**Kick-off: driverless low-lift pallet truck**

Small factories keep asking us for one or two trucks to carry pallets between line and store without a driver. We build to order, about 40 a year, each for a single customer whose own fitter will look after it.

**Work.** Carry 1000 kg, centred 600 mm from the fork heel. Lift 100 mm within 5 s. Travel at 1.3 m/s with the load trailing; 0.3 m/s is enough when entering a pallet. Work four mixed hours between charges.

**Pallets.** Open type, 1100 and 1200 mm long. Two openings, each 228 mm wide and 100 mm high, lie either side of a 145 mm middle block, with no boards across them at the floor. Pallet and goods stand up to 1.6 m high, and navigation must see over them.

**Site.** Dry, dusty concrete with slopes to 2% and dips to 4 mm under a wheel. Doors are 2.2 m high. The parking bay is 1.7 m by 1.0 m. It must turn within a 1.6 m radius. Goods lifts limit the truck's own mass to 330 kg.

**People.** They walk in the same aisles, so we work to ISO 3691-4. No foot may get under a wheel and no finger may be trapped as the load rises. Low guards must take a 300 N shove from a shoe. If the truck dies, the customer's staff must be able to lower the load and push it away without tools.

**Upkeep.** Nobody will grease it. Wearing parts must come out without cutting or welding.

**Money and shop.** The selling price is about €25,000, so parts and labour must stay under €15,000. We are a plate-working and machining shop with two fitters. Tooling that needs hundreds of trucks to pay back is out.

## Design

**What the load does**

A pallet opening 100 mm high leaves me a fork 85 mm high. Each fork is 175 wide and the pair measures 570 over both, which leaves 15 mm to the outer side of each opening. Inside that height I need a load roller, the arm that swings it down and something to drive the arm.

Raised, the rollers stand 1156 mm ahead of the drive wheel. The payload's centre is 745 mm ahead of it, so each roller carries 9.81 kN × 745 / 1156 / 2 = 3.2 kN. I use 3.5 kN to allow for the truck's own weight. The drive wheel then sees about 5.7 kN: its share of the payload, plus all 290 kg of truck, less 620 N on two sprung casters.

Solid fork bars 175 × 40 would weigh 126 kg a pair, too much of the 330 kg allowed, and would leave no room for a linkage. I fold and weld each fork from 6 mm S235 instead, with two 12 mm S355 spines inside. The worst section is at the window in the deck, as the lift begins and the rollers stand furthest forward: 3.1 kN × 446 mm on 778,000 mm⁴ gives 61 MPa at the lower edge, and the linkage adds about 5 MPa.

**Wheel and ram on one axis**

An upright motor over the drive wheel is the usual layout. The ram would then stand in front of it, about 155 mm off the steering axis. That still fits the bay, but the wheel's 5.7 kN would put 0.9 kN m into the lift guides at every pallet. So I put the motor inside the wheel and stand the ram on the steering axis. The remaining offset is 32 mm, at the links to the forks.

The ram has to raise everything by 100 mm. Even counting the whole truck, that is 1290 kg or 12.7 kN. A 40 mm piston needs 10.1 MPa for this, and at 12 MPa it gives 15 kN. An electric screw would need its own brake and a crank for a dead truck. A hydraulic pack holds the load on a check valve and lets it down by a hand valve at the rear.

The ram only pushes, through a spherical seat. Two 25 mm columns guide the frame. Peak drive force, 1.33 kN at the floor, the link offset and the links' 10° lean when raised together put about 2.6 kN on each lower guide bush; I allow 3 kN.

Two links from the chassis turn bell cranks, whose 28 mm rods push the roller arms. The arm's levers are 130 and 27 mm, so a rod carries 3.5 × 130 / 27 = 17 kN. A plain 28 mm bar 982 mm long buckles at 65 kN. The rods are threaded, and a fitter levels the forks through the deck windows. All these pivots run in PTFE-lined bushes, because nobody will grease them.

**Driving and steering**

Taking rolling resistance as 2% of weight, a 2% slope asks for 506 N, or 53 N m at the 210 mm wheel. The 750 W motor gives 2.4 N m, and through 25:1 that is 56 N m. Peak torque is 140 N m, exactly what the reducer allows in starting and braking, so I have no margin there; in braking, the drive must hold the motor to 5.2 N m, as gear losses add to it. That torque stops a loaded truck from 1.3 m/s in about 0.8 m, well inside the scanners' 5 m field.

Turning the tyre on the spot takes roughly 5.7 kN × 0.6 × 25 mm = 85 N m. The steering servo gives 104 N m through 192:1. The pinion has a bearing on both sides of its teeth. Steering goes to ±95°, so the truck can pivot about its load rollers.

A 1.6 m load is tall for rollers 395 mm apart. Raised, it tips at about 0.14 g, or 1.4 m/s². At full speed with 30° of steering it feels about 0.6 m/s². Beyond 30° the truck creeps.

**A body that rises, a skirt that doesn't**

Body, battery and sensor frame rise with the forks, which keeps most wiring on one body. The danger is the opening under the body. A steel skirt on the chassis therefore shuts in the drive wheel and casters, at the rear and sides, from 25 mm above the floor. The raised body still laps it by 15 mm at the sides. The bumper also stays down, and the moving walls keep at least 25 mm from its blocks.

Two safety scanners hang on the chassis and look out 162 mm above the floor, through slits in the skirt. The windows in the rising shell are taller by the stroke, so the view never changes and the scanners are never muted.

The navigation lidar has to clear 1.6 m of goods. A pole on the cover would load a plastic lid, so I weld two tube posts to plates that are bolted to the steel side walls, and join them with crossbars and an arch. The lidar's head starts at 1783 mm.

Leads to the chassis hang in one loop that opens from 106 to 206 mm as the truck lifts. Those for the wheel then wind a turn and a quarter in a well of the steering gear. Oil enters the ram through its rod, so the hose never flexes.

**Building forty a year**

The cost aim rules out castings and moulds. Levers, lugs and walls are laser-cut plate, bent or rolled where needed, and welded. Pivot holes are reamed after welding, so heat can't spoil their alignment. Pins, ram and hub are turned, and the two gears are hobbed. The gear guards are printed in nylon. The cover is vacuum-formed ABS, which needs draft but only a cheap tool. Motor, reducers, bearings, pack, battery and controllers are bought.

The fork frame is welded first and the linkage pinned in from below. The chassis, with ram and drive unit fitted, slides in from the rear, the columns drop in from above, and the head plate is screwed on. Casters, scanners, electronics, skirt, shell, cover, bumper and sensor frame follow. For a new ram seal, the head plate comes off, the gland is unscrewed and the piston is drawn upward. For a new tyre, one wheel cheek is drawn off with the drive in place. As the tyre wears, shims come out above the casters.

**Check against the brief**

- Payload and lift: force met by calculation, 12.7 kN needed before friction and 15 kN available, or 20 kN at the pack's 16 MPa. The 5 s isn't shown: the 0.5 cm³ pump must hold 3020 rpm under load, before leakage, which its maker has to confirm.
- Speed: met on a new tyre, as 3000 rpm through 25:1 gives 1.32 m/s. Worn by 6 mm it gives 1.24, so the motor must then reach 3140 rpm, to be tested. Entering pallets is limited to 0.3 m/s.
- Four hours: to be tested. The 1.02 kWh battery allows 256 W on average, and full-load running takes about 330 W at the wheel alone, so nonstop loaded work falls short. The average of the mixed round has to be worked out, and the battery enlarged if it is higher.
- Pallets: met, with 15 mm over the forks and 15 mm at their outer sides.
- View over goods: met by 183 mm. Door: met, 1.92 m with forks raised.
- Bay: met, 1.49 × 0.86 m over bumper and stop buttons. Turning radius: met, 1.43 m.
- Slope: 53 of 56 N m, so rolling resistance is to be tested. Dips: met, as the casters drop 5 mm.
- Mass: 290 kg estimated, to be weighed.
- Fingers: 25 mm gaps round the bumper's blocks by design, but the linkage under the raised forks is open to a hand. A safety scanner outside each post and a safety-rated detector in each fork tip must stop travel, lift and lowering; whether they fit the bay and the 85 mm forks, still let the truck into a pallet, and see behind a load, has to be worked out. Feet: missed with the forks raised, as a shoe can then reach the load rollers from beside a fork, the drive wheel from between the forks and the casters under the body's front edge. Each roller needs a foot guard on its axle, held level while the arm swings, and the drive wheel and casters need steel plates ahead of them, all staying 25 mm above the floor; their room has to be worked out. ISO 3691-4 is still to be assessed.
- 300 N shove: the skirt's posts reach 110 of 235 MPa; the sheet between them is to be tested.
- Dead truck: lowering is met, with isolator, hand valve and brake release reached from the rear. Fed by the converter alone, the release would fail with a flat battery or the isolator off. It therefore has a small 24 V battery of its own inside the rear shell, which the converter keeps charged: 20 W for ten minutes is 3.3 Wh, and it holds 6 Wh. The fitter tries it once a year with the isolator off. Should it be flat, the socket beside the button takes a 24 V supply. Pushing the unloaded truck up the slope takes 114 N before gear drag, but the wheel stays at its last steering angle; a way to turn it by hand must be added.
- Upkeep: lined bushes and sealed bearings need no grease, and wearing parts unscrew or draw out; bush life and the wear of the steering gears, which run dry, are to be tested.
- Dust: not shown, as the fan draws air through open vents. They need filters, and the cooling behind these has to be worked out.
- Cost: not costed; parts and labour must be priced against the €15,000 before release. Plate instead of castings, printed guards and a formed cover serve it; the post scanners and tip detectors still to come count against it. Dedicated tooling is limited to that cover's form, welding jigs and a milling fixture.

The weak spots are my own trade-offs. No safety scanner looks along the forks, so the truck creeps and sounds that way. The sides have only skirt and bumper, and the bumper has no sensing edge. The post scanners and tip detectors have to close both gaps. Under the arm pivots, ground clearance is 18 mm.

**Open points**

- Not yet in the model that follows: foot guards, detection round the forks, hand steering for a dead truck, vent filters.
- All hold up its release.

design.py (build123d, millimetres) builds the pieces and their assembly, and ends with product, the parts list, where each made piece names the folder of its shop programs. Its other words: bodies: what moves as one, the first standing still; joins: how the copies of a body hold; joints: a tree, each at 0 in the pose drawn; stops: copies that meet at the end of a range; loops: pins that close a linkage; couples: gears, screws, belts and cables; rolls: how it runs on the floor; springs: their two ends; cables: drawn only; order: each copy with the way it comes from, and how far; show: about six seconds of the product at work; along: threaded on before the wire is fixed; carries: the load of its use; yearly: how many are made in a year; spec: the ratings, loads, sizes and flows of such a product; drives: what moves each axis; tools: tool points with their payload; unit: two parts of one bought reducer or screw. Part 1 of 5:

FILE: design.py
"""Driverless low-lift pallet truck, 1000 kg: steered hub drive, hydraulic lift and an arched sensor frame."""
import functools
import math
import re

from build123d import *


# x runs from the body wall to the fork tips, y across, z up. The forks are lowered.
SIDES = (-1, 1)
X, Y, Z = Vector(1, 0, 0), Vector(0, 1, 0), Vector(0, 0, 1)
PITCH = {3: 0.5, 4: 0.7, 5: 0.8, 6: 1, 8: 1.25, 10: 1.5, 12: 1.75, 20: 2.5}
CLEAR = {3: 3.4, 4: 4.5, 5: 5.5, 6: 6.6, 8: 9, 10: 11, 12: 13.5}
PLAY = 0.04  # running fits, taken off the shaft
TIGHT = 0.02  # push-in plugs and bushes of plastic, and light fits
BUSH_TIGHT = 0.05  # wrapped bushes are sold this much over their H7 seats
SNUG = 0.012  # ball bearing seats, m5 and N6
LIGHT = 0.005  # k5 seat of a small, fast inner ring
EASY = 0.015  # H7 seat of an outer ring that stands still
LEAD_IN, FINE_LEAD_IN = 0.5, 0.3
EDGE_BREAK, FINGER_HOLE = 0.3, 21  # plates that a hand meets and that are too large for the tumbler are brushed by hand, outside and in openings over this size
PANEL_D, PALLET_SENSOR_D = 12, 18  # threads M12 x 1 of tip sensors and small buttons, M18 x 1 of the pallet sensors
EAR_T = 3  # screw ears of bought units


def circle_of(count, diameter, start=0.0):
    """Places on a pitch circle."""
    turns = [math.radians(start + 360 * k / count) for k in range(count)]
    return [(diameter / 2 * math.cos(t), diameter / 2 * math.sin(t)) for t in turns]


def tan(degrees):
    return math.tan(math.radians(degrees))


def stepped(start, *runs):
    """The steps (diameter, from, to) of a turned piece, from runs (diameter, to)."""
    return [(d, begin, end) for (d, end), begin in zip(runs, [start, *[end for _, end in runs]])]


# Forks: 175 wide and 85 high, for 1100 and 1200 mm open pallets
GROUND = 25
FORK_L, FORK_W, FORK_TOP, FORK_T, FORK_OVER = 1150, 175, 85, 6, 570
FORK_Y = (FORK_OVER - FORK_W) / 2
DECK = FORK_TOP - FORK_T
HEEL_T, HEEL_W, HEEL_TOP, HEEL_CORNER = 10, 660, 180, 40
TIP_X = HEEL_T + FORK_L
NOSE_SIDE_R, NOSE_R, NOSE_ANGLE, NOSE_RAMP = 205, 54, 36, (1030, 1135, 15, 20)  # ramp: x from, x to, rise, radius at its top
ROD_WINDOW_X, ROD_WINDOW = 650, (68, 85)
ROLLER_WINDOW_D = 86
TIP_SENSOR_Z = 60
ARM_STOP_X, ARM_STOP, ARM_STOP_PITCH = 979, (18, 64, 27), 44
CLIP_X, CLIP_Y, FORK_LEAD = 310, 44, (33, 71)  # the tip sensor's cable: y from the fork's middle, z

# Body
BODY_W, BODY_TOP, WALL_T, WALL_R, SIDE_X = 706, 380, 10, 22, -152
WALL_CORNER_R = 1.5  # on the lower corners of the side walls
SIDE_Y = BODY_W / 2
RIM_Z, RIM_SLOPE = 383, 7  # the cover's rim falls toward the rear
SHELL_X, SHELL_T, SHELL_FLAT, SHELL_BOW_R, SHELL_BOW, SHELL_CORNER_R = -265, 4, 50, 500, 12, 36  # bow of the rear shell
SHELL_Y = SIDE_Y - WALL_T
SHELL_SCREW_X, SHELL_SCREW_Z, SHELL_TAB = -143, (45, 329), (18, 24)
COVER_T, COVER_TOP, COVER_SHOULDER, COVER_EDGE_R, COVER_CORNER_R, COVER_DRAFT, COVER_LEAN = 3, 448, 420, 12, (26, 40), 7, 9
COVER_ROOF = ((205, COVER_TOP, 300), (262, 439, 50), (290, COVER_SHOULDER, 36))  # y, z, radius
BRACKET_Y, BRACKET_Z, BRACKET_W, BRACKET_T, BRACKET_TOP, BRACKET_REACH = 323, 342, 16, 5, 387, 50
COVER_SCREWS_FRONT = [(-48, s * BRACKET_Y) for s in SIDES]
COVER_SCREWS_REAR = [(-158, s * 110) for s in SIDES]
POD_X, POD, POD_FLANGE, POD_PITCH, POD_LEAD_X = -78, (48, 70, 54), (52, 126, 10), 100, -61
PLINTH, PLINTH_R, PLINTH_BLEND = (66, 144, 12), 20, 7  # the cover rises under the pod, on slopes of 45 degrees
POD_Z = COVER_TOP + PLINTH[2]
ANTENNA, KEY_SWITCH, RESET_BUTTON = (-55, -126), (-115, -312), (-215, 0)
BUMPER_D, BUMPER_T, BUMPER_Z, BUMPER_X, BUMPER_Y, BUMPER_R, BUMPER_END = 30, 3, 45, -313, 413, 100, -4
BUMPER_BRACKET_W, BUMPER_BRACKET_T, BUMPER_BRACKET_TOP, BUMPER_SCREW_X, BUMPER_SCREW_Z = 80, 6, 208, (-83, -35), 68
BUMPER_BLOCK_T, BUMPER_BLOCK_TOP, WALL_NOTCH_TOP = 20, 55, 100
FINGER_GAP = 25  # ISO 13854: what the moving body leaves round the bumper and its blocks
WALL_DUCT = (-140, -78, 146, 230)  # x from, x to, z from, z to: a window behind each ladder plate, in which its leads pass the chassis
FLAP_Y, FLAP_W, FLAP_L, FLAP_LIP, FLAP_T, FLAP_ANGLE, FLAP_PIVOT = 210, 126, 86, 25, 3, 14, (17, 182)
FLAP_SCREW_Z, FLAP_SCREW_PITCH, FLAP_SCREWS = 194, 60, [(s * 15, -16) for s in SIDES]
FLAP_SENSOR_X, FLAP_SENSOR_Z = HEEL_T + 3, 130  # 5 from the flap when a pallet holds it plumb, 18 when it hangs out
HEEL_PAD, HEEL_PAD_Z, HEEL_PAD_PITCH = (8, 30, 30), 136, 84
FAN, FAN_Y, FAN_Z, FAN_PITCH, FAN_SLOT, FAN_SLOT_PITCH = (50, 15), 225, 318, 40, (44, 5), 9
RESCUE_Z, ISOLATOR, CHARGE_SOCKET, HAND_VALVE_D, RESCUE_GAP = 320, (170, 32), (214, 24), 16, 3  # y, diameter: in the rear shell, for a dead truck
RELEASE_BUTTON_Y, RELEASE_SOCKET_Y, RELEASE_L = -18, 18, 18
BRAKE_BATTERY, BRAKE_BATTERY_FOOT, BRAKE_BATTERY_Y, BRAKE_BATTERY_PITCH = (28, 48, 56), (8, 2), -46, 32  # width, height, depth; its feet keep to the flat of the rear shell
BRAKE_BATTERY_SCREWS = [(BRAKE_BATTERY_Y, RESCUE_Z + s * BRAKE_BATTERY_PITCH / 2) for s in SIDES]
CHARGE_AT, CHARGE_BLOCK, CHARGE_EAR, CHARGE_PITCH, CHARGE_SHOE, CHARGE_SHOE_Y = (-90, 161), (52, 64, 36), (4, 16), 32, (48, 14, 32), (24, 52)

# Sensor frame
POST_X, POST, POST_T, POST_R, POST_Z = -36, (40, 30), 4, 6, (305, 1588)
MAST_GAP, MAST_SHIM, MAST_HOLE, MAST_WASHER = 3, 26, 12.5, (25, 10.5, 4)  # the frame stands clear of the body, and each bolt is shimmed to suit the weldment
MAST_Y = SIDE_Y + MAST_GAP
POST_Y = MAST_Y + POST[1] / 2
POST_FRONT, POST_BACK, POST_OUT = POST_X + POST[0] / 2, POST_X - POST[0] / 2, MAST_Y + POST[1]
LADDER_T, LADDER_BACK, LADDER_RAIL, LADDER_KNEE, LADDER_TOP = 8, -135, 35, 1278, 1440
LADDER_FOOT = (-156, -22, 117, 342)  # x from, x to, z from, z to
LADDER_WINDOWS = [(433, 459, 582, 605), (710, 732, 994, 1014), (1120, 1143, 1260, 1335)]  # z at the post, at the rail, at the rail, at the post
LADDER_SLOTS, LADDER_SLOT = (659, 1069), (21, 60)
MAST_BOLTS = [(-127, 315), (-42, 232), (-42, 130), (-127, 130)]
VENT_X, VENT, VENT_Z = -105, (55, 6), (252, 264, 276)
SERVICE_BUTTONS = [(-136, 201), (-115, 201), (-136, 178), (-115, 178), (-136, 155)]
SERVICE_SOCKET, SERVICE_L = (-88, 194), 10
MAST_LEAD, MAST_LEAD_D, GROMMET_HOLE = (-38, 278), 25, 12
BAR, BAR_TOPS, BAR_LEAD_D, FERRULE_TIGHT = 40, (706, 1120, 1445), 22, 0.1
BAR_SCREW_PITCH = 64
FASCIA_T, FASCIA_H, FASCIA_LAP, FASCIA_GUSSET, FASCIA_TAB = 4, 50, 12, (83, 38), (114, 8)
ARCH_T, STRIP_T = 4, POST_T
ARCH_OUT, ARCH_IN = (1592, 36, 620), (1579, 21, 950)  # z at the posts, slope there, radius
ARCH_LAP, ARCH_LEAD_Y = 1562, 100
STOP_Z, LAMP_Z = 1402, 1068
BUTTON_PLATE, BUTTON_SCREWS, BUTTON_D, BUTTON_ROOM = (36, 76, 2), [(a * 12, b * 31) for a in SIDES for b in SIDES], 19, 25
LIDAR_X, LIDAR_Z, LIDAR_BASE, LIDAR_HEAD, LIDAR_PITCH = -120, 1738, (60, 45), (46, 33), 44
LIDAR_SHELF_X, LIDAR_SHELF_Z, LIDAR_SHELF_W, LIDAR_SHELF_T, LIDAR_GUSSET_Y, LIDAR_GUSSET_H = -208, 1700, 84, 4, 34, 36
LEVEL_X, LEVEL_W, LEVEL_T, LEVEL_SCREWS = (-201, -70), 68, 6, [(-190, -16), (-190, 16), (-80, 0)]
YOKE_W, YOKE_H, YOKE_T, YOKE_R, YOKE_TIE = 96, 109, 4, 8, (10, 100)
WIFI_Y, WIFI, WIFI_PITCH, WIFI_LEAD_Y = 245, (56, 110, 42), 124, 66
CAMERA, VISOR, VISOR_CLAMP = (36, 144, 26), (60, 394, 4), (40, 144, 6)

# Lift linkage
STROKE = 100
SPINE_T, SPINE_GAP, SPINE_LOW, SPINE_X = 12, 108, 28, (-72, 965)
SPINE_Y = (SPINE_GAP + SPINE_T) / 2
CHEEK_T, CHEEK_GAP = 12, 80
CHEEK_Y = (CHEEK_GAP + CHEEK_T) / 2
ROLLER_D, ROLLER_W, ROLLER_X = 80, 76, 1062
ARM_PIVOT, CRANK_PIVOT, ARM_BOSS_R, CRANK_BOSS_R = (932, 35), (-42, 88), 17, 20
ARM_AXLE = (ROLLER_X - ARM_PIVOT[0], ROLLER_D / 2 - ARM_PIVOT[1])
ARM_PIN, CRANK_PIN, CRANK_TIP, LINK_L = (-3, 27), (-11, -26), (-125, 38), 56  # from their pivots
WEB, ARM_WEB = (40, 12), (56, 10)
PIVOT_D, PIVOT_BUSH_D, PIN_D, PIN_BUSH_D, PIN_BUSH_L = 20, 23, 16, 18, 20  # PTFE-lined bushes to ISO 3547, which run without grease
CLIP_GROOVE, CLIP_T, PIN_HEAD_T, PIN_TAIL, PIN_FLOAT = 12, 1.3, 3, 2.5, 0.8  # E-clip DIN 6799 12
PULLER_THREAD = (10, 15)
EYE_D, EYE_L, NECK_T, NECK_L, NECK_WAIST = 26, 78, 20, 62, 16
ROD_D, ROD_SHANK_L, ROD_THREAD, ROD_THREAD_L, ROD_SLEEVE_L, SLEEVE_THREAD_L, ROD_LEAD_IN = 28, 570, 20, 56, 204, 45, 1.5
ROD_SPIGOT, ROD_SOCKET_L, ROD_SOCKET_DEPTH, ROD_SET_SCREW_Z, TOMMY_D, TOMMY_Z = (16, 28), 60, 30, 14, 6, (553, 562)
HEAD_X, HEAD_Z, HEAD_T, HEAD_SCREW_PITCH = (-168, -70), 415, 20, 22
SHELF_Z, SHELF_T = 236, 10
SPINE_SLOT_X, SPINE_SLOT = 830, (36, 12)
COLUMN, COLUMN_D, COLUMN_FOOT_D, LUG_T, LUG_R = (-32, 106), 25, 20, 20, 24
GUIDE_D, GUIDE_Z, GUIDE_BUSH, GUIDE_PLAY = 40, (153, 340), (28, 30), 0.1
LOWER_LUG_Z = GUIDE_Z[0] - STROKE - 3 - LUG_T  # the piston meets the gland 3 before the guide tubes would meet these lugs
INNER_Y = FORK_Y - SPINE_Y - SPINE_T / 2  # inner face of the bulkheads

# Chassis, ram and steering
AXIS_X = -135
PLATE_Z, PLATE_T, PLATE_Y, PLATE_BACK = 266, 20, 129, -243
PLATE_TOP = PLATE_Z + PLATE_T
WING_X, WING_Y, WING_Z, LEG_X, LEG_Y = (-192, -77), (100, 252), 200, (-174, -90), 116
GUSSET_Y, GUSSET_T = 108, 10
WING_TOP = WING_Z + PLATE_T
CASTER_Y, CASTER_D, CASTER_W, CASTER_TRAIL, CASTER_H, CASTER_HEAD_D = 276, 74, 30, 16, 95, 44
CASTER_TRAVEL, CASTER_SHIM, CASTER_SHIMS = (-5, 15), (37, 13, 3), 2  # a shim is taken out for every 3 that the drive tyre has worn
CASTER_STEM, CASTER_FLANGE_T, CASTER_SLEEVE_D, CASTER_NOSE_D, CASTER_SLEEVE_TOP, CASTER_BUSH = (12, 15), 4, 38, 30, 208, (25, 30)
PLUNGER, CASTER_ARM_T, CASTER_ARM_R, CASTER_ARM_PLAY, CASTER_THREAD_L = (-78, 299), 12, 20, 0.5, 28  # the sprung pin stands beside the scanner
CASTER_PIN_Z = CASTER_H + CASTER_ARM_T + CASTER_SHIMS * CASTER_SHIM[2]
CIRCLIP_SHAFT, CIRCLIP_GROOVE, CIRCLIP_T, CIRCLIP_W = 22, 21, 1.2, 1.3  # circlip DIN 471 22
SPRING_D, SPRING_WIRE, SPRING_COILS, SPRING_FREE, SPRING_L = 40, 4, 5, 93, 65  # 11 N/mm: 310 N as fitted, 260 to 480 N over the travel
SPRING_Z = CASTER_PIN_Z + CASTER_FLANGE_T
RAM_D, RAM_ROD_D, BARREL_D, BARREL_SPIGOT_D, BARREL_Z, BARREL_FLOOR_T, BARREL_MOUTH = 40, 36, 78, 54, (216, 363), 10, (43, 8)
SEAL_CONE_L = 4  # from the mouth down to the bore, at 20 degrees
GLAND_T, GLAND_SPIGOT_L, WIPER, RAM_SCREWS = 12, 4, (44, 4), circle_of(4, 66, 45)
MOUTH_Z = BARREL_Z[1] - BARREL_MOUTH[1]
PISTON_Z = 230, MOUTH_Z - STROKE  # it meets the gland at the end of the stroke
PISTON_RING_Z, SEAL_SEAT = 233.5, (30, 241, 249.5)
CHROME, RAM_SEAT, RAM_FLOAT = 0.02, (12, 35, 13), 1  # the rod's plating; the spherical thrust bearing on its end, which can shift this far under the head plate
RAM_END_ROOM = 1.2  # under the piston's washer: more than the head plate's stock thickness scatters
OIL_WAY_D, OIL_WAY_TOP, BREATHER_D = 14, 397, 3
PORT_Z, PORT_D, PORT_PITCH = 390, 13.16, 1.337  # Rp 1/4 to ISO 7; the taper fittings go in with sealant
MODULE, GEAR_TEETH, PINION_TEETH, BACKLASH, GEAR_Z, GEAR_T, GEAR_BORE, GEAR_WELL, GEAR_WEB_T = 2, 96, 20, 0.12, 224, 20, 58, 114, 4
PINION_ANGLE = 123.75  # on a tooth of the steering gear
PINION_AT = circle_of(1, MODULE * (GEAR_TEETH + PINION_TEETH), PINION_ANGLE)[0]
END_WASHER_T = 3
PINION_HUB_D, PINION_Z, PINION_BORE, KEY = 28, (225, 245, 264), 16, (5, 28)  # key DIN 6885 A 5 x 5
PINION_BUSH, PINION_LUG_R = (25, 28, 20), 17
STEER_LOCK, HORN_REACH, HORN_Z, STEER_STOP = 95, 99, (177, 191), (98.5, 124, 20)  # degrees each way at which the horns meet the stop; its y from, y to, height
SLEW_BORE, SLEW_MID, SLEW_D, SLEW_H, SLEW_STEP = 120, 152, 186, 24, 2
SLEW_INNER_SCREWS, SLEW_OUTER_SCREWS = circle_of(6, 135, 30), circle_of(6, 174, 35)
SERVO_PILOT, SERVO_FLANGE, SERVO_SCREWS = 50, (62, 10), circle_of(4, 70, 45)
GUARD_Z, GUARD_T, GUARD_GAP, GUARD_EAR, GUARD_WALL_END = 221, 2.5, 3, (20, 6), 15  # the wall's end: y from the pinion
REAR_GUARD_SCREWS, FRONT_GUARD_SCREWS = [(-97, 56), (-72, -86)], [(94, s * 59) for s in SIDES]
GUARD_SCREWS = REAR_GUARD_SCREWS + FRONT_GUARD_SCREWS
TOOLING_HOLES, TOOLING_D = [(86, 72), (86, -72), (-84, -64)], 7  # by these the welded chassis is screwed to the pillars of its milling fixture, either way up
MOTOR_LEAD, MOTOR_LEAD_SLOT, GEAR_LEAD, GEAR_LEAD_D = (50, 0), (18, 40), (0, -43), 20
LOOP_CLAMP_BORE, LEAD_CLAMP_BORE, CLAMP_T, CLAMP_W, CLAMP_EAR = 20, 13, 1.5, 12, 8
HEAD_CLAMP_AT, CHEEK_CLAMP_AT = (-58, -80), (0, -58)  # the second from the steering axis
LOOP_AT, LOOP_TURN, LOOP_DEPTH = (-112, 63), 10, 112  # the lift's loop has a lane of its own between ram and servo; its two clamps stand one over the other
HEIGHT_SENSOR, HEIGHT_SENSOR_PITCH = (-103, -84), 52

# Foot guard and scanners, which stay down with the chassis
SCANNER, SCANNER_TOP, SCANNER_BASE, SCANNER_HOOD, SCANNER_PITCH = (-162, 294), 229, (80, 50, 26), (70, 45), (32, 48)  # 80 x 80 x 95, hood down
SCANNER_SHELF_T, SCANNER_SHELF_Y, SCANNER_SHELF_PITCH = 4, (212, 248, 328), 18  # y: its flange from, its flange to, its end
BEAM_Z, SLIT_H, SLIT_Y, WINDOW_Y, SLIT_ANGLE = 162, 20, 167, 156, 48  # slit and window begin at these y, and end so many degrees into the shell's corner
SLIT_Z = BEAM_Z - SLIT_H / 2, BEAM_Z + SLIT_H / 2
WINDOW_Z = SLIT_Z[0] - STROKE, SLIT_Z[1]  # at no height of the forks does an edge of the shell's window cross the skirt's slit
SKIRT_T, SKIRT_GAP, SKIRT_LAP, SKIRT_STEP_ANGLE = 3, 3, (15, 10), 67  # lap of the raised body: at the sides, and over its windows
SKIRT_SIDE_TOP, SKIRT_TOP = GROUND + STROKE + SKIRT_LAP[0], WINDOW_Z[1] + STROKE + SKIRT_LAP[1]
SKIRT_POST, SKIRT_POST_Y, SKIRT_SCREW_Z, SKIRT_END_SCREWS = (20, 10), 160, (40, 120, 186), [(-163, 94), (-163, 120)]
SKIRT_Y, SKIRT_INSIDE = SHELL_Y - SHELL_T - SKIRT_GAP, SHELL_T + SKIRT_GAP + SKIRT_T
HANGER_X, HANGER_T, HANGER_LOW, HANGER_ARM, WING_LOBE = (-99, -23), 10, 28, (-172, 84, 130), (-119, 270)  # arm: x to, z from, z to

# Hub drive, along its axle
WHEEL_D, WHEEL_W, HUB_D, RATIO = 210, 70, 160, 25
AXLE_Z = WHEEL_D / 2
CARRIER_IN, CARRIER_T, CARRIER_R, CARRIER_SCREW_X = 44, 20, 72, 53
CARRIER_OUT = CARRIER_IN + CARRIER_T
CHEEK_EAR_H, CHEEK_NOTCH, CHEEK_LEAD_IN = 30, (48, 32), 1
DOWEL, DOWEL_SEAT, DOWEL_X, DOWEL_UP = (6, 32), 5.99, 66, 8  # ISO 8735, with a thread to draw it by; it is pressed into the cheek
DOWEL_SLOT = (7, DOWEL[0])  # in the gear, for the front dowel of each cheek: it sets the cheek's direction, and takes up the scatter of the dowels' distance
BEARING_COVER, HUB_THREAD_L, HUB_ACCESS_D, STATOR_LEAD_D = (84, 4), 20, 14, 11
HUB_FLOAT = 1  # the reducer's output bearing alone locates the hub; the standing rings of both wheel bearings can slide this far each way
AXLE_END = CARRIER_OUT - HUB_FLOAT
WAVE_SPRING, WAVE_GAP, WAVE_PRESS = (27.5, 23.5, 0.5), 1.5, 0.5  # outside, bore, strip; 60 N as fitted
HOUSING_PILOT, HOUSING_PLAY, HOUSING_SCREWS, REDUCER_SCREWS = 114, 0.1, circle_of(6, 126), circle_of(6, 96)
HUB_SCREWS, TYRE_SCREWS, COVER_RING_SCREWS = circle_of(6, 48), circle_of(5, 142, 90), circle_of(4, 68, 45)
BRAKE_D, BRAKE_DISC_D, BRAKE_SCREWS, ENCODER_SCREWS, STATOR_LEAD = 72, 52, circle_of(3, 62, 90), circle_of(2, 32), (0, -44)
ROLLER_BEARING, MOTOR_BEARING, WHEEL_BEARING, OUTER_BEARING = (20, 47, 14), (15, 28, 7), (110, 140, 16), (25, 52, 15)  # 6204, 6902 C3, 6822, 6205
STATOR, ROTOR, ROTOR_Z = (96, 59, 40), (58, 30), (-64, -32)  # outside, bore, length
ENCODER_Z, BRAKE_Z, CAP_Z, HOUSING_Z, CAP_SEAT_Z, HOUSING_SEAT_Z = -116, -104, -80, -72, -76, -24  # where each begins
HUB_Z, REDUCER_Z, REDUCER_FLANGE_T, OUTPUT_Z, HUB_FACE_Z, TYRE_FLANGE_T = -36, -12, 6, 22, 32, 5
ENCODER_SINK = 4  # its screws lie below its face, which swings past the skirt
HOUSING_D, CAP_PILOT, REDUCER_PILOT, OUTPUT_PILOT, SHAFT_D, SHAFT_FLAT, SHAFT_END_Z, ENCODER_BORE = 138, 104, 40, 64, 12, 5, 2, 6
CAP_SEAT, HOUSING_SEAT = [(z, z + MOTOR_BEARING[2]) for z in (CAP_SEAT_Z, HOUSING_SEAT_Z)]
SHAFT_FLATS = (BRAKE_Z, CAP_Z - 4), (REDUCER_Z + 2, SHAFT_END_Z)
HOUSING_OUT = stepped(HOUSING_Z, (HOUSING_D, -CARRIER_OUT), (HOUSING_PILOT - HOUSING_PLAY, HUB_Z - HUB_FLOAT), (WHEEL_BEARING[0] - PLAY, REDUCER_Z), (REDUCER_PILOT - PLAY, REDUCER_Z + 3))
HOUSING_IN = stepped(HOUSING_Z, (CAP_PILOT, -68.5), (STATOR[0] + PLAY, -28), (88, HOUSING_SEAT[0]), (MOTOR_BEARING[1] + EASY, HOUSING_SEAT[1]), (24, REDUCER_Z + 3))
CAP_OUT = stepped(CAP_Z, (HOUSING_D, HOUSING_Z), (CAP_PILOT - PLAY, CAP_SEAT[1]))
CAP_IN = stepped(CAP_Z, (24, CAP_SEAT[0] - WAVE_GAP), (MOTOR_BEARING[1] + EASY, CAP_SEAT[1]))
SHAFT_OUT = stepped(ENCODER_Z + 2, (ENCODER_BORE - PLAY, BRAKE_Z), (SHAFT_D - PLAY, CAP_SEAT[0]), (MOTOR_BEARING[0] + LIGHT, CAP_SEAT[1]), (18, ROTOR_Z[0]), (ROTOR[1] - PLAY, ROTOR_Z[1]),
                  (35, ROTOR_Z[1] + 3), (18, HOUSING_SEAT[0]), (MOTOR_BEARING[0] + LIGHT, HOUSING_SEAT[1]), (SHAFT_D - PLAY, SHAFT_END_Z))
HUB_OUT = stepped(HUB_Z, (HUB_D - PLAY, HUB_FACE_Z), (31, AXLE_END - OUTER_BEARING[2]), (OUTER_BEARING[0] + SNUG, AXLE_END - 0.5))
HUB_IN = stepped(HUB_Z, (WHEEL_BEARING[1] - SNUG, HUB_Z + WHEEL_BEARING[2]), (133, -17), (116, OUTPUT_Z - 2), (OUTPUT_PILOT, OUTPUT_Z))

# Electronics
TRAY_T = 6
TRAY_Z = SHELF_Z + SHELF_T + TRAY_T
TRAY_SCREWS = [(-220, -160), (-119, -175), (-62, -326)]
UNIT_X, UNIT_L, UNIT_H, UNIT_PITCH, AIR_GAP = -71, 80, 106, 90, 10
UNITS = {"computer": (-300, 34), "safety": (-270, 22), "contactor": (-238, 36), "traction": (-194, 32), "steering": (-158, 20)}  # y, width
CONVERTER, CONVERTER_PITCH, SOUNDER, SOUNDER_FOOT = (-178, -262), 60, (-106, -328), 27
PACK_X, PACK_Y, PACK_Z, PACK_D, PACK_PITCH = -168, -179, 333, 80, 40  # two M10 fixings 40 apart
PACK_PORT = (PACK_X - 26, PACK_Y, PACK_Z + PACK_D / 2)
BATTERY_X, BATTERY_Y, BATTERY_H, BATTERY_FOOT_T, BATTERY_SCREWS = (-208, -20), (147, 313), 160, 4, [(-218, 163), (-218, 193), (-95, 324)]
BOARD, BOARD_CORNER_R, BOARD_T, BOARD_Z, BOARD_SCREWS = (140, 64), 2, 1.6, 328, [(a * 64, b * 26) for a in SIDES for b in SIDES]
BOARD_PLATE_T, BOARD_PLATE_Z, BOARD_PLATE_PITCH, BOARD_POST = 6, 371, 50, 8


# ---------------------------------------------------------------- sketches and features

def rounded_edges(corners, closed=True):
    """Lines and arcs through corners (x, y) or (x, y, radius)."""
    runs = []
    for k, corner in enumerate(corners):
        here = Vector(*corner[:2])
        if len(corner) < 3 or not corner[2]:
            runs.append((here, None, here))
            continue
        back = (Vector(*corners[k - 1][:2]) - here).normalized()
        on = (Vector(*corners[(k + 1) % len(corners)][:2]) - here).normalized()
        half = math.acos(back.dot(on)) / 2
        leg = corner[2] / math.tan(half)
        runs.append((here + back * leg, here + (back + on).normalized() * (corner[2] / math.sin(half) - corner[2]), here + on * leg))
    edges = []
    for k, (start, middle, end) in enumerate(runs):
        if middle is not None:
            edges.append(Edge.make_three_point_arc(start, middle, end))
        if (closed or k + 1 < len(runs)) and (runs[(k + 1) % len(runs)][0] - end).length > 1e-6:
            edges.append(Edge.make_line(end, runs[(k + 1) % len(runs)][0]))
    return edges


def outline(*corners):
    """A flat face inside these corners."""
    return Face(Wire(rounded_edges(corners)))


def oblong(x0, x1, y0, y1, r=0):
    return outline((x0, y0, r), (x1, y0, r), (x1, y1, r), (x0, y1, r))


def centred(at, size, r=0):
    return oblong(at[0] - size[0] / 2, at[0] + size[0] / 2, at[1] - size[1] / 2, at[1] + size[1] / 2, r)


def both_halves(*corners, across=1):
    """The corners, followed by their mirror images on the way back."""
    flipped = [tuple(-v if k == across else v for k, v in enumerate(c)) for c in reversed(corners) if c[across]]
    return [*corners, *flipped]


def shifted(corners, by, closed=False):
    """The same corners, moved to the left of their direction."""
    moved = []
    for k, corner in enumerate(corners):
        here = Vector(*corner[:2])
        before = (here - Vector(*corners[k - 1][:2])).normalized() if k or closed else None
        after = (Vector(*corners[(k + 1) % len(corners)][:2]) - here).normalized() if k + 1 < len(corners) or closed else before
        before = after if before is None else before
        new = here + Z.cross(before + after) * (by / (1 + before.dot(after)))
        radius = corner[2] - math.copysign(1, before.cross(after).Z) * by if any(corner[2:]) else 0
        moved.append((new.X, new.Y, radius))
    return moved


def bent_section(corners, t):
    """The section of bent sheet: one face runs through the corners, the metal lies to their left."""
    return outline(*corners, *reversed(shifted(corners, t)))


def lever(*bosses):
    """The outline round bosses (x, y, radius), listed anticlockwise."""
    tangents = []
    for a, b in zip(bosses, bosses[1:] + bosses[:1]):
        run = Vector(b[0] - a[0], b[1] - a[1])
        tangents.append(math.atan2(run.Y, run.X) - math.acos((a[2] - b[2]) / run.length))
    on = lambda boss, turn: Vector(boss[0] + boss[2] * math.cos(turn), boss[1] + boss[2] * math.sin(turn))
    edges = []
    for k, boss in enumerate(bosses):
        start, end = tangents[k - 1], tangents[k]
        edges.append(Edge.make_three_point_arc(on(boss, start), on(boss, start + (end - start) % math.tau / 2), on(boss, end)))
        edges.append(Edge.make_line(on(boss, end), on(bosses[(k + 1) % len(bosses)], end)))
    return Face(Wire(edges))


def contour(steps, inside=False, lead_in=LEAD_IN):
    """(radius, z) along the steps of a turned piece, with a chamfer on every edge that can be seen from an end. A cone bridges a gap between two steps."""
    way, points = -1 if inside else 1, []
    for k, (d, start, end) in enumerate(steps):
        proud = lambda others: min([lead_in, *[way * (d - other[0]) / 4 for other in others]])
        cone_follows = k + 1 < len(steps) and steps[k + 1][1] > end
        first, last = proud(steps[:k]), 0 if cone_follows else proud(steps[k + 1:])
        points += [(d / 2 - way * first, start), (d / 2, start + first)] if first > 0.1 else [(d / 2, start)]
        points += [(d / 2, end - last), (d / 2 - way * last, end)] if last > 0.1 else [(d / 2, end)]
    return points


def half_section(outside, inside=(), lead_in=LEAD_IN):
    """Half the section of a turned piece about z. A bore that stops short of an end is blind."""
    start, end = outside[0][1], outside[-1][2]
    bore = contour(inside, True, lead_in) if inside else [(0, start), (0, end)]
    if inside and inside[0][1] > start:
        bore = [(0, start), (0, inside[0][1]), (inside[0][0] / 2, inside[0][1]), *bore[2 if lead_in else 1:]]
    if inside and inside[-1][2] < end:
        bore = [*bore[:-2 if lead_in else -1], (inside[-1][0] / 2, inside[-1][2]), (0, inside[-1][2]), (0, end)]
    return Plane.XZ * outline(*contour(outside, False, lead_in), *reversed(bore))


def gear_outline(teeth):
    """Involute teeth of 20 degrees, the first on +x."""
    pitch, pressure = MODULE * teeth / 2, math.radians(20)
    base, tip, root = pitch * math.cos(pressure), pitch + MODULE, pitch - 1.25 * MODULE
    involute = lambda r: math.tan(a := math.acos(min(base / r, 1))) - a
    half = lambda r: (math.pi * MODULE / 2 - BACKLASH) / (2 * pitch) + involute(pitch) - involute(r)
    low, edges = max(base, root), []
    for k in range(teeth):
        spot = lambda r, side, k=k: Vector(r, 0).rotate(Axis.Z, math.degrees(math.tau * k / teeth + side * half(r)))
        flank = lambda side: [spot(r, side) for r in (low, (2 * low + 3 * pitch) / 5 + 0.4, tip)]
        edges += [Edge.make_three_point_arc(*flank(-1)), Edge.make_three_point_arc(spot(tip, -1), spot(tip, 0), spot(tip, 1)), Edge.make_three_point_arc(*reversed(flank(1)))]
        edges.append(Edge.make_line(spot(root, 1), spot(root, -1, k + 1)))
        if low > root:
            edges += [Edge.make_line(spot(root, side), spot(low, side)) for side in SIDES]
    return Face(Wire(edges))


def slab(sketch, axis, start, end, mode=Mode.ADD):
    """Extrudes a sketch along X (sketch in y, z), Y (in x, z) or Z (in x, y)."""
    plane = Plane.YZ if axis == X else Plane.XZ if axis == Y else Plane.XY
    extrude(Pos(axis * start) * (plane * sketch), amount=end - start, dir=axis, mode=mode)


def block(x0, x1, y0, y1, z0, z1, r=0, mode=Mode.ADD):
    slab(oblong(x0, x1, y0, y1, r), Z, z0, z1, mode)


def rounds(points, way, d, length, mode=Mode.ADD):
    """Cylinders that run from the points along way."""
    with Locations(*[Plane(tuple(p), z_dir=way) for p in points]):
        Cylinder(d / 2, length, align=(Align.CENTER, Align.CENTER, Align.MIN), mode=mode)


def holes(points, way, d, depth):
    rounds(points, way, d, depth, Mode.SUBTRACT)


def tapped(points, way, d, depth):
    """Blind threads, drilled three pitches deeper."""
    holes(points, way, d, depth)
    holes(points, way, d - PITCH[d], depth + 3 * PITCH[d])


def dowel_holes(points, way, d, depth):
    """Blind, reamed, and drilled a little deeper."""
    holes(points, way, d, depth)
    holes(points, way, DOWEL[0] - 0.3, depth + 1.5)


def countersunk(points, way, d, depth):
    """Clearance holes for ISO 10642 heads."""
    holes(points, way, CLEAR[d], depth)
    with Locations(*[Plane(tuple(p), z_dir=way) for p in points]):
        Cone(1.12 * d, d / 2, 0.62 * d, align=(Align.CENTER, Align.CENTER, Align.MIN), mode=Mode.SUBTRACT)


def break_edges(plate, t, shape=chamfer):
    """Breaks the outline and the windows of a flat or bent plate, on both of its sides."""
    sides = [face for face in plate.faces() if 2 * face.area > 1.05 * t * face.outer_wire().length]
    edges = [edge for face in sides for wire in face.wires() if wire.length > math.pi * FINGER_HOLE for edge in wire.edges()]
    shape([edge for edge in edges if edges.count(edge) == 1], EDGE_BREAK)


def on_z(points, z):
    return [(x, y, z) for x, y in points]


def on_y(points, y):
    return [(x, y, z) for x, z in points]


def on_x(points, x):
    return [(x, y, z) for y, z in points]


def turned(outside, inside=(), lead_in=LEAD_IN):
    """A plain turned piece."""
    with BuildPart() as piece:
        revolve(half_section(outside, inside, lead_in), Axis.Z)
    return piece.part


def ring(d, bore, start, end):
    return turned([(d, start, end)], [(bore, start, end)], 0)


def rim_at(x):
    return RIM_Z + x * tan(RIM_SLOPE)


# ---------------------------------------------------------------- forks and body

def fork_line():
    """Outside of a fork, seen from above."""
    apex = TIP_X - NOSE_R + NOSE_R / math.sin(math.radians(NOSE_ANGLE))
    return both_halves((HEEL_T, -FORK_W / 2), (apex - FORK_W / 2 / tan(NOSE_ANGLE), -FORK_W / 2, NOSE_SIDE_R), (apex, 0, NOSE_R))


def make_fork_deck():
    with BuildPart() as deck:
        slab(outline(*fork_line()), Z, DECK, FORK_TOP)
        slab(centred((ROD_WINDOW_X, 0), ROD_WINDOW, 4), Z, DECK, FORK_TOP, Mode.SUBTRACT)
        holes([(ROLLER_X, 0, DECK)], Z, ROLLER_WINDOW_D, FORK_T)
        countersunk(on_z([(ARM_STOP_X, s * ARM_STOP_PITCH / 2) for s in SIDES] + [(CLIP_X, CLIP_Y)], FORK_TOP), -Z, 5, FORK_T)
        break_edges(deck, FORK_T)
    return deck.part


def make_fork_skirt():
    """One strip, bent round the nose; its lower edge rises there, to lead into the pallet."""
    half, (x, z), (start, end, rise, radius) = FORK_W / 2, ARM_PIVOT, NOSE_RAMP
    with BuildPart() as skirt:
        slab(bent_section(fork_line(), FORK_T), Z, GROUND, DECK)
        slab(outline((start, GROUND), (TIP_X + 1, GROUND), (TIP_X + 1, GROUND + rise), (end, GROUND + rise, radius)), Y, -half, half, Mode.SUBTRACT)
        holes([(TIP_X, 0, TIP_SENSOR_Z)], -X, PANEL_D, 2 * FORK_T)
        # way in for the arm's pivot pin and its puller
        slab(outline((x - 14, GROUND), (x + 14, GROUND), (x + 14, z + 14, 12), (x - 14, z + 14, 12)), Y, half - FORK_T, half, Mode.SUBTRACT)
        break_edges(skirt, FORK_T)
    return skirt.part


def fork_notches(start, end):
    for s in SIDES:
        y0, y1 = s * FORK_Y - FORK_W / 2 + FORK_T, s * FORK_Y + FORK_W / 2 - FORK_T
        slab(outline((y0, GROUND), (y1, GROUND), (y1, DECK, FORK_T), (y0, DECK, FORK_T)), X, start, end, Mode.SUBTRACT)


def make_heel_plate():
    half = HEEL_W / 2
    with BuildPart() as plate:
        slab(outline(*both_halves((half, GROUND), (half, HEEL_TOP - HEEL_CORNER), (half - HEEL_CORNER, HEEL_TOP), across=0)), X, 0, HEEL_T)
        fork_notches(0, HEEL_T)
        holes([(0, s * FLAP_Y, FLAP_SENSOR_Z) for s in SIDES], X, PALLET_SENSOR_D, HEEL_T)  # for the pallet sensors
        break_edges(plate, HEEL_T)
    return plate.part


def make_heel_pad():
    """Two stand behind each flap, so that the pallet's push goes into the heel and not into hinge or sensor."""
    with BuildPart() as pad:
        slab(centred((0, 0), HEEL_PAD[1:], 3), X, 0, HEEL_PAD[0])
    return pad.part


BUMPER_BRACKET_MID = sum(BUMPER_SCREW_X) / 2


def make_body_wall():
    """Front and both sides, pressed from one plate."""
    notch = [BUMPER_BRACKET_MID + s * (BUMPER_BLOCK_T / 2 + FINGER_GAP) for s in SIDES]
    with BuildPart() as wall:
        slab(bent_section(both_halves((SIDE_X, -SIDE_Y), (0, -SIDE_Y, WALL_R)), WALL_T), Z, GROUND, BODY_TOP)
        slab(outline((-WALL_R, BODY_TOP), (SIDE_X, BODY_TOP), (SIDE_X, BODY_TOP + (SIDE_X + WALL_R) * tan(RIM_SLOPE))), Y, -SIDE_Y, SIDE_Y, Mode.SUBTRACT)
        fork_notches(-WALL_T, 0)
        holes([(0, s * FLAP_Y, FLAP_SENSOR_Z) for s in SIDES], -X, PALLET_SENSOR_D + 2, WALL_T)
        holes([(0, s * FLAP_Y + k * FLAP_SCREW_PITCH / 2, FLAP_SCREW_Z) for s in SIDES for k in SIDES], -X, 6, WALL_T)
        holes([(0, s * y, z) for s in SIDES for y, z in ((BRACKET_Y, BRACKET_Z), (BOARD_PLATE_PITCH / 2, BOARD_PLATE_Z))], -X, CLEAR[5], WALL_T)
        for s in SIDES:
            holes(on_y(MAST_BOLTS, s * SIDE_Y), -s * Y, 10, WALL_T)
            holes([(SHELL_SCREW_X, s * SIDE_Y, z) for z in SHELL_SCREW_Z], -s * Y, CLEAR[4], WALL_T)
            slab(centred((VENT_X, VENT_Z[1] + 1), (VENT[0], 30), 4), Y, *sorted((s * SHELL_Y, s * SIDE_Y)), Mode.SUBTRACT)
        slab(oblong(*WALL_DUCT, 5), Y, -SIDE_Y, SIDE_Y, Mode.SUBTRACT)
        holes(on_y([MAST_LEAD], -SIDE_Y), Y, MAST_LEAD_D + 2, WALL_T)
        # the sides rise off the bumper's blocks by these notches, and the crank pivots are reamed through them
        slab(outline((notch[0], GROUND), (notch[1], GROUND), (notch[1], WALL_NOTCH_TOP, 6), (notch[0], WALL_NOTCH_TOP, 6)), Y, -SIDE_Y, SIDE_Y, Mode.SUBTRACT)
        fillet([edge for edge in wall.edges().filter_by(Axis.Y).group_by(Axis.Z)[0] if abs(edge.center().Y) > SHELL_Y], WALL_CORNER_R)
        break_edges(wall, WALL_T)
    return wall.part


BOW_KNEE = SHELL_FLAT + SHELL_BOW_R * tan(SHELL_BOW / 2)


def bow_at(y):
    return SHELL_X + (y - BOW_KNEE) * tan(SHELL_BOW)


def on_bow(s, y):
    """A place on the rear shell's slanted face, at this distance from the middle; x points inward."""
    return Location((bow_at(y), s * y, 0), (0, 0, -s * SHELL_BOW))


def rear_line(side, corner_r):
    """The bowed rear of shell and cover, seen from above, from +y to -y."""
    return both_halves((bow_at(side), side, corner_r), (SHELL_X, BOW_KNEE, SHELL_BOW_R))


def shell_line(end):
    return [(end, SHELL_Y), *rear_line(SHELL_Y, SHELL_CORNER_R), (end, -SHELL_Y)]


SHELL_CORNER = Vector(bow_at(SHELL_Y) + SHELL_CORNER_R * tan(45 - SHELL_BOW / 2), SHELL_Y - SHELL_CORNER_R)  # its centre


def across_the_corner(s, angle):
    """A point outside the shell and one inside the skirt, so many degrees into the corner."""
    ray = (-X).rotate(Axis.Z, -SHELL_BOW - angle) * SHELL_CORNER_R
    return [(p.X, s * p.Y) for p in (SHELL_CORNER + ray * 2, SHELL_CORNER + ray / 2)]


def scanner_view(s, y):
    """Seen from above: from this y along the slanted face, and part of the way round the corner."""
    inside, outside = [(on_bow(s, y) * Pos(x, 0, 0)).position for x in (SHELL_CORNER_R / 2, -SHELL_CORNER_R)]
    return outline((inside.X, inside.Y), (outside.X, outside.Y), *across_the_corner(s, SLIT_ANGLE))


FAN_PLACE = on_bow(-1, FAN_Y) * Pos(0, 0, FAN_Z) * Plane.YZ.location  # z points inward
FAN_SCREWS = [(a * FAN_PITCH / 2, b * FAN_PITCH / 2) for a in SIDES for b in SIDES]


def make_rear_shell():
    """Wraps the rear; two tabs a side reach inside the body wall."""
    end, top = SIDE_X + SHELL_TAB[0], lambda x: rim_at(x) - 1
    low, high = SHELL_SCREW_Z[0] + SHELL_TAB[1] / 2, SHELL_SCREW_Z[1]
    with BuildPart() as shell:
        slab(bent_section(shell_line(end), SHELL_T), Z, GROUND, BODY_TOP)
        slab(outline((end, high + SHELL_TAB[1] / 2), (end, BODY_TOP), (SHELL_X - 1, BODY_TOP), (SHELL_X - 1, top(SHELL_X - 1)), (SIDE_X, top(SIDE_X)), (SIDE_X, high + SHELL_TAB[1] / 2)), Y, -SIDE_Y, SIDE_Y, Mode.SUBTRACT)
        block(SIDE_X, end, -SIDE_Y, SIDE_Y, low, high - SHELL_TAB[1] / 2 + 3, mode=Mode.SUBTRACT)
        for s in SIDES:
            holes([(SHELL_SCREW_X, s * SHELL_Y, z) for z in SHELL_SCREW_Z], -s * Y, 4, SHELL_T)
            slab(scanner_view(s, WINDOW_Y), Z, *WINDOW_Z, Mode.SUBTRACT)
        # for the isolator, the charge socket, the hand valve and the brake's release
        for s, y, z, d in ((1, ISOLATOR[0], RESCUE_Z, ISOLATOR[1]), (1, CHARGE_SOCKET[0], RESCUE_Z, CHARGE_SOCKET[1]), (-1, -PACK_Y, PACK_Z, HAND_VALVE_D)):
            place = on_bow(s, y)
            holes([place.position + Z * z], place.x_axis.direction, d + 2 * RESCUE_GAP, 2 * SHELL_T)
        for y, d in ((RELEASE_BUTTON_Y, BUTTON_D), (RELEASE_SOCKET_Y, PANEL_D)):
            holes([(SHELL_X, y, RESCUE_Z)], X, d + 0.3, SHELL_T)
        holes(on_x(BRAKE_BATTERY_SCREWS, SHELL_X), X, CLEAR[4], SHELL_T)
        # the fan's outlet
        with BuildSketch(Plane(FAN_PLACE)):
            with GridLocations(0, FAN_SLOT_PITCH, 1, 4):
                SlotOverall(*FAN_SLOT)
            with Locations(*FAN_SCREWS):
                Circle(2)
        extrude(amount=SHELL_T, mode=Mode.SUBTRACT)
        break_edges(shell, SHELL_T, fillet)
    return shell.part


COVER_PLACE = Location((0, 0, RIM_Z), (0, -RIM_SLOPE, 0))  # the cover's own z = 0 is its rim
IN_COVER = Plane(COVER_PLACE.inverse())


def cover_form(inset, below=0):
    """The cover as a solid, less a wall of this thickness, and carried on below the rim."""
    plan = lambda z: [(0, -SIDE_Y, COVER_CORNER_R[0]), (0, SIDE_Y, COVER_CORNER_R[0]), *[(x + z * tan(COVER_LEAN), y, r) for x, y, r in rear_line(SIDE_Y, COVER_CORNER_R[1])]]
    level = lambda z: Pos(0, 0, z) * outline(*shifted(plan(z), inset / math.cos(math.radians(COVER_DRAFT)) + z * tan(COVER_DRAFT), True))
    plinth_top = both_halves((-PLINTH[0] / 2, -PLINTH[1] / 2, PLINTH_R), (PLINTH[0] / 2, -PLINTH[1] / 2, PLINTH_R))
    roof = shifted(both_halves((SIDE_Y + 20, COVER_SHOULDER), *reversed(COVER_ROOF), across=0), inset)
    with BuildPart() as form:
        loft([level(-below), level(120)], ruled=True)
        extrude(IN_COVER * (Plane.YZ.offset(30) * outline(*roof, (-SIDE_Y - 20, 250), (SIDE_Y + 20, 250))), amount=340, dir=-IN_COVER.x_dir, mode=Mode.INTERSECT)
        sky = [face for face in form.faces() if face.normal_at().Z > 0.5]
        fillet([edge for face in sky for edge in face.edges() if sum(edge in other.edges() for other in sky) == 1], COVER_EDGE_R - inset)
        plinth = lambda z: IN_COVER * (Pos(POD_X, 0, z) * outline(*shifted(plinth_top, inset * math.sqrt(2) - (POD_Z - z), True)))
        loft([plinth(COVER_TOP - inset - 1), plinth(POD_Z - inset)], ruled=True)
        for z, blend in ((POD_Z, PLINTH_BLEND - inset), (COVER_TOP, PLINTH_BLEND + inset)):
            ends = lambda edge: [COVER_PLACE * Pos(edge @ u) for u in (0, 1)]
            fillet([edge for edge in form.edges() if all(abs(p.position.Z - z + inset) < 0.01 and abs(p.position.Y) < PLINTH[1] for p in ends(edge))], blend)
    return form.part


COVER_DEVICES = [(*ANTENNA, COVER_TOP), (*KEY_SWITCH, COVER_SHOULDER), (*RESET_BUTTON, COVER_TOP)]
COVER_HOLES = [  # x, y, z of the face, diameter
    *[(*p, COVER_SHOULDER, CLEAR[5]) for p in COVER_SCREWS_FRONT], *[(*p, COVER_TOP, CLEAR[5]) for p in COVER_SCREWS_REAR],
    *[(POD_X, s * POD_PITCH / 2, POD_Z, CLEAR[4]) for s in SIDES], (POD_LEAD_X, 0, POD_Z, 10),
    *[(*p, PANEL_D + 0.2) for p in COVER_DEVICES]]


def make_top_cover():
    """Vacuum-formed lid with a raised middle and two shoulders."""
    outside, room = cover_form(0), cover_form(COVER_T, 2)
    with BuildPart() as cover:
        add(outside)
        add(room, mode=Mode.SUBTRACT)
        for x, y, z, d in COVER_HOLES:
            holes([IN_COVER.from_local_coords((x, y, z + 1))], -IN_COVER.z_dir, d, COVER_T + 2)
    return cover.part

def make_cover_bracket():
    """Carries a pillar under each shoulder of the cover."""
    with BuildPart() as bracket:
        slab(bent_section([(0, -10), (0, BRACKET_TOP - BRACKET_Z, 2 * BRACKET_T), (-BRACKET_REACH, BRACKET_TOP - BRACKET_Z)], BRACKET_T), Y, -BRACKET_W / 2, BRACKET_W / 2)
        holes([(0, 0, 0)], -X, 5, BRACKET_T)
        holes([(COVER_SCREWS_FRONT[0][0] + WALL_T, 0, BRACKET_TOP - BRACKET_Z)], -Z, 5, BRACKET_T)
    return bracket.part


def make_bumper():
    path = Wire(rounded_edges(both_halves((BUMPER_END, -BUMPER_Y), (BUMPER_X, -BUMPER_Y, BUMPER_R)), closed=False))
    with BuildPart() as bumper:
        with BuildSketch(Plane((BUMPER_END, -BUMPER_Y, 0), z_dir=-X)):
            Circle(BUMPER_D / 2)
            Circle(BUMPER_D / 2 - BUMPER_T, mode=Mode.SUBTRACT)
        sweep(path=path)
    return bumper.part


HANGER_Y = SKIRT_Y - SKIRT_T
BUMPER_BRACKET_Y = HANGER_Y + BUMPER_BRACKET_T  # its outer face


def make_bumper_bracket():
    """Screwed to the chassis just inside the side wall, it shuts the wall's notch at any height of the forks."""
    half = BUMPER_BRACKET_W / 2
    with BuildPart() as bracket:
        slab(oblong(-half, half, GROUND, BUMPER_BRACKET_TOP, 4), Y, -BUMPER_BRACKET_T, 0)
        holes([(x - BUMPER_BRACKET_MID, 0, BUMPER_SCREW_Z) for x in BUMPER_SCREW_X], -Y, CLEAR[8], BUMPER_BRACKET_T)
    return bracket.part


def make_bumper_block():
    """Welded on the bracket, it reaches out through the notch and cradles the tube: the bumper stays down when the forks rise."""
    reach, half = BUMPER_Y - BUMPER_BRACKET_Y, BUMPER_BLOCK_T / 2
    with BuildPart() as arm:
        slab(outline((0, GROUND), (reach, GROUND), (reach, BUMPER_Z), (reach - BUMPER_D, BUMPER_Z, 20), (0, BUMPER_BLOCK_TOP)), X, -half, half)
        holes([(-half, reach, BUMPER_Z)], X, BUMPER_D + 0.2, BUMPER_BLOCK_T)
    return arm.part


def make_flap():
    """Hangs from its hinge, whose pin is the y axis; the pallet pushes it toward its sensor. Its lip is bent back."""
    knee = Vector(1, FLAP_LIP - FLAP_L - 5)
    tip = knee + (-Y * FLAP_LIP).rotate(Axis.Z, -FLAP_ANGLE)
    with BuildPart() as flap:
        slab(bent_section([(1, -5), (knee.X, knee.Y, FLAP_T), (tip.X, tip.Y)], FLAP_T), Y, -FLAP_W / 2, FLAP_W / 2)
        corners = flap.edges().filter_by(lambda edge: abs(edge.length - FLAP_T) < 0.01)
        fillet(corners, 3)
        holes(on_x(FLAP_SCREWS, 1), X, CLEAR[3], FLAP_T)
    return flap.part


# ---------------------------------------------------------------- sensor frame

def tube_section(size):
    return centred((0, 0), size, POST_R) - centred((0, 0), (size[0] - 2 * POST_T, size[1] - 2 * POST_T), POST_R - POST_T)


def make_post():
    """Upright tube; +y is its outer face."""
    half = POST[1] / 2
    with BuildPart() as post:
        slab(tube_section(POST), Z, *POST_Z)
        chamfer(post.edges().group_by(Axis.Z)[0], EDGE_BREAK)  # the foot stays open, and the cables leave by it
        holes([(0, -half, z - BAR / 2) for z in BAR_TOPS], Y, BAR_LEAD_D, POST_T)
        for z in (STOP_Z, LAMP_Z):
            holes([(0, half, z)], -Y, BUTTON_ROOM, POST_T)
            holes([(x, half, z + dz) for x, dz in BUTTON_SCREWS], -Y, 4, POST_T)
    return post.part


def ladder_plate():
    """Features that both ladder plates share: rail, windows, foot and vents."""
    x0, x1, z0, z1 = LADDER_FOOT
    rail, t = LADDER_BACK + LADDER_RAIL, LADDER_T / 2
    slab(outline((x0, z0, 6), (x1, z0, 6), (x1, POST_Z[0]), (POST_BACK, POST_Z[0]), (POST_BACK, LADDER_TOP), (POST_BACK - 5, LADDER_TOP), (LADDER_BACK, LADDER_KNEE, 40), (LADDER_BACK, z1 + 10, 6), (x0, z1, 6)), Y, -t, t)
    for a, b, c, d in LADDER_WINDOWS:
        slab(outline((POST_BACK, a), (rail, b, 4), (rail, c, 4), (POST_BACK, d)), Y, -t, t, Mode.SUBTRACT)
    for z in LADDER_SLOTS:
        slab(centred((rail + LADDER_SLOT[0] / 2, z), LADDER_SLOT, 4), Y, -t, t, Mode.SUBTRACT)
    for z in VENT_Z:
        slab(centred((VENT_X, z), VENT, VENT[1] / 2), Y, -t, t, Mode.SUBTRACT)
    holes(on_y(MAST_BOLTS, -t), Y, MAST_HOLE, LADDER_T)
    holes([(SHELL_SCREW_X, -t, SHELL_SCREW_Z[1])], Y, CLEAR[10], LADDER_T)


def make_left_ladder():
    with BuildPart() as plate:
        ladder_plate()
        holes(on_y([*SERVICE_BUTTONS, SERVICE_SOCKET], -LADDER_T / 2), Y, PANEL_D, LADDER_T)
        holes(on_y([MAST_LEAD], -LADDER_T / 2), Y, MAST_LEAD_D, LADDER_T)
        break_edges(plate, LADDER_T)
    return plate.part


CHARGE_SCREWS = [(CHARGE_AT[0] + s * CHARGE_PITCH / 2, CHARGE_AT[1] + (CHARGE_BLOCK[2] + CHARGE_EAR[1]) / 2) for s in SIDES]


def make_right_ladder():
    with BuildPart() as plate:
        ladder_plate()
        holes(on_y([CHARGE_AT], -LADDER_T / 2), Y, MAST_LEAD_D, LADDER_T)
        holes(on_y(CHARGE_SCREWS, -LADDER_T / 2), Y, 5, LADDER_T)
        break_edges(plate, LADDER_T)
    return plate.part


def crossbar(screws=(), leads=()):
    """A tube between the posts, with tapped holes and cable holes in its top wall."""
    with BuildPart() as bar:
        slab(tube_section((BAR, BAR)), Y, -MAST_Y, MAST_Y)
        for places, d in ((screws, 4), (leads, GROMMET_HOLE)):
            if places:
                holes([(0, y, BAR / 2) for y in places], -Z, d, POST_T)
    return bar.part


BAR_SCREWS = [s * BAR_SCREW_PITCH / 2 for s in SIDES]
WIFI_SCREWS = [WIFI_Y + s * WIFI_PITCH / 2 for s in SIDES]


def make_low_crossbar():
    return crossbar(BAR_SCREWS, [0])


def make_middle_crossbar():
    return crossbar(BAR_SCREWS + WIFI_SCREWS, [0, WIFI_LEAD_Y])


def make_top_crossbar():
    return crossbar()


def make_fascia():
    """Gusseted front plate of a crossbar; z = 0 is its top edge."""
    end, low = MAST_Y + FASCIA_LAP, -FASCIA_H - FASCIA_GUSSET[1]
    with BuildPart() as fascia:
        slab(outline(*both_halves((end, 0, 2), (end, low, 2), (MAST_Y, low), (MAST_Y - FASCIA_GUSSET[0], -FASCIA_H), (FASCIA_TAB[0] / 2 + FASCIA_TAB[1], -FASCIA_H), (FASCIA_TAB[0] / 2, -FASCIA_H - FASCIA_TAB[1]), across=0)), X, 0, FASCIA_T)
        break_edges(fascia, FASCIA_T)
    return fascia.part


def arch_line(half, sizes):
    z, slope, radius = sizes
    return [(half, z), (0, z + half * tan(slope), radius), (-half, z)]


def make_arch_plate():
    top, under = arch_line(POST_OUT, ARCH_OUT), arch_line(MAST_Y, ARCH_IN)
    with BuildPart() as plate:
        slab(outline(*top, (-POST_OUT, ARCH_LAP, 2), (-MAST_Y, ARCH_LAP, 2), *reversed(under), (MAST_Y, ARCH_LAP, 2), (POST_OUT, ARCH_LAP, 2)), X, -ARCH_T / 2, ARCH_T / 2)
        break_edges(plate, ARCH_T)
    return plate.part


ARCH_CENTRE_Z = ARCH_OUT[0] + POST_OUT * tan(ARCH_OUT[1]) - ARCH_OUT[2] / math.cos(math.radians(ARCH_OUT[1]))
ARCH_LEAD_WAY = Vector(0, ARCH_LEAD_Y, math.sqrt(ARCH_OUT[2] ** 2 - ARCH_LEAD_Y ** 2)).normalized()
ARCH_LEAD = Z * ARCH_CENTRE_Z + ARCH_LEAD_WAY * ARCH_OUT[2]


def make_arch_top():
    with BuildPart() as strip:
        slab(bent_section(arch_line(POST_OUT, ARCH_OUT), STRIP_T), X, -POST[0] / 2, POST[0] / 2)
        holes([ARCH_LEAD + ARCH_LEAD_WAY], -ARCH_LEAD_WAY, GROMMET_HOLE, STRIP_T + 2)
        break_edges(strip, STRIP_T)
    return strip.part


def make_arch_soffit():
    with BuildPart() as strip:
        slab(bent_section(arch_line(MAST_Y - STRIP_T / 2, ARCH_IN), -STRIP_T), X, -POST[0] / 2, POST[0] / 2)
        break_edges(strip, STRIP_T)
    return strip.part


ARCH_BACK = POST_BACK - ARCH_T


def make_lidar_shelf():
    half = LIDAR_SHELF_W / 2
    with BuildPart() as shelf:
        slab(outline(*both_halves((ARCH_BACK, half), (LIDAR_SHELF_X, half, 8))), Z, -LIDAR_SHELF_T, 0)
        holes(on_z(LEVEL_SCREWS, 0), -Z, CLEAR[5], LIDAR_SHELF_T)
    return shelf.part


def make_lidar_gusset():
    with BuildPart() as gusset:
        slab(outline((ARCH_BACK, 0), (LIDAR_SHELF_X + 10, 0), (LIDAR_SHELF_X + 10, -4), (ARCH_BACK, -LIDAR_GUSSET_H)), Y, -LIDAR_SHELF_T / 2, LIDAR_SHELF_T / 2)
    return gusset.part


LIDAR_SCREWS = [(LIDAR_X + a * LIDAR_PITCH / 2, b * LIDAR_PITCH / 2) for a in SIDES for b in SIDES]


def make_levelling_plate():
    with BuildPart() as plate:
        block(*LEVEL_X, -LEVEL_W / 2, LEVEL_W / 2, -LEVEL_T, 0, 6)
        holes(on_z(LEVEL_SCREWS, 0), -Z, CLEAR[5], LEVEL_T)
        holes(on_z(LIDAR_SCREWS, 0), -Z, CLEAR[4], LEVEL_T)
    return plate.part


def make_button_plate():
    with BuildPart() as plate:
        slab(centred((0, 0), BUTTON_PLATE[:2], 3), Z, 0, BUTTON_PLATE[2])
        holes([(0, 0, 0)], Z, BUTTON_D + 0.3, BUTTON_PLATE[2])
        holes(on_z(BUTTON_SCREWS, 0), Z, CLEAR[4], BUTTON_PLATE[2])
    return plate.part
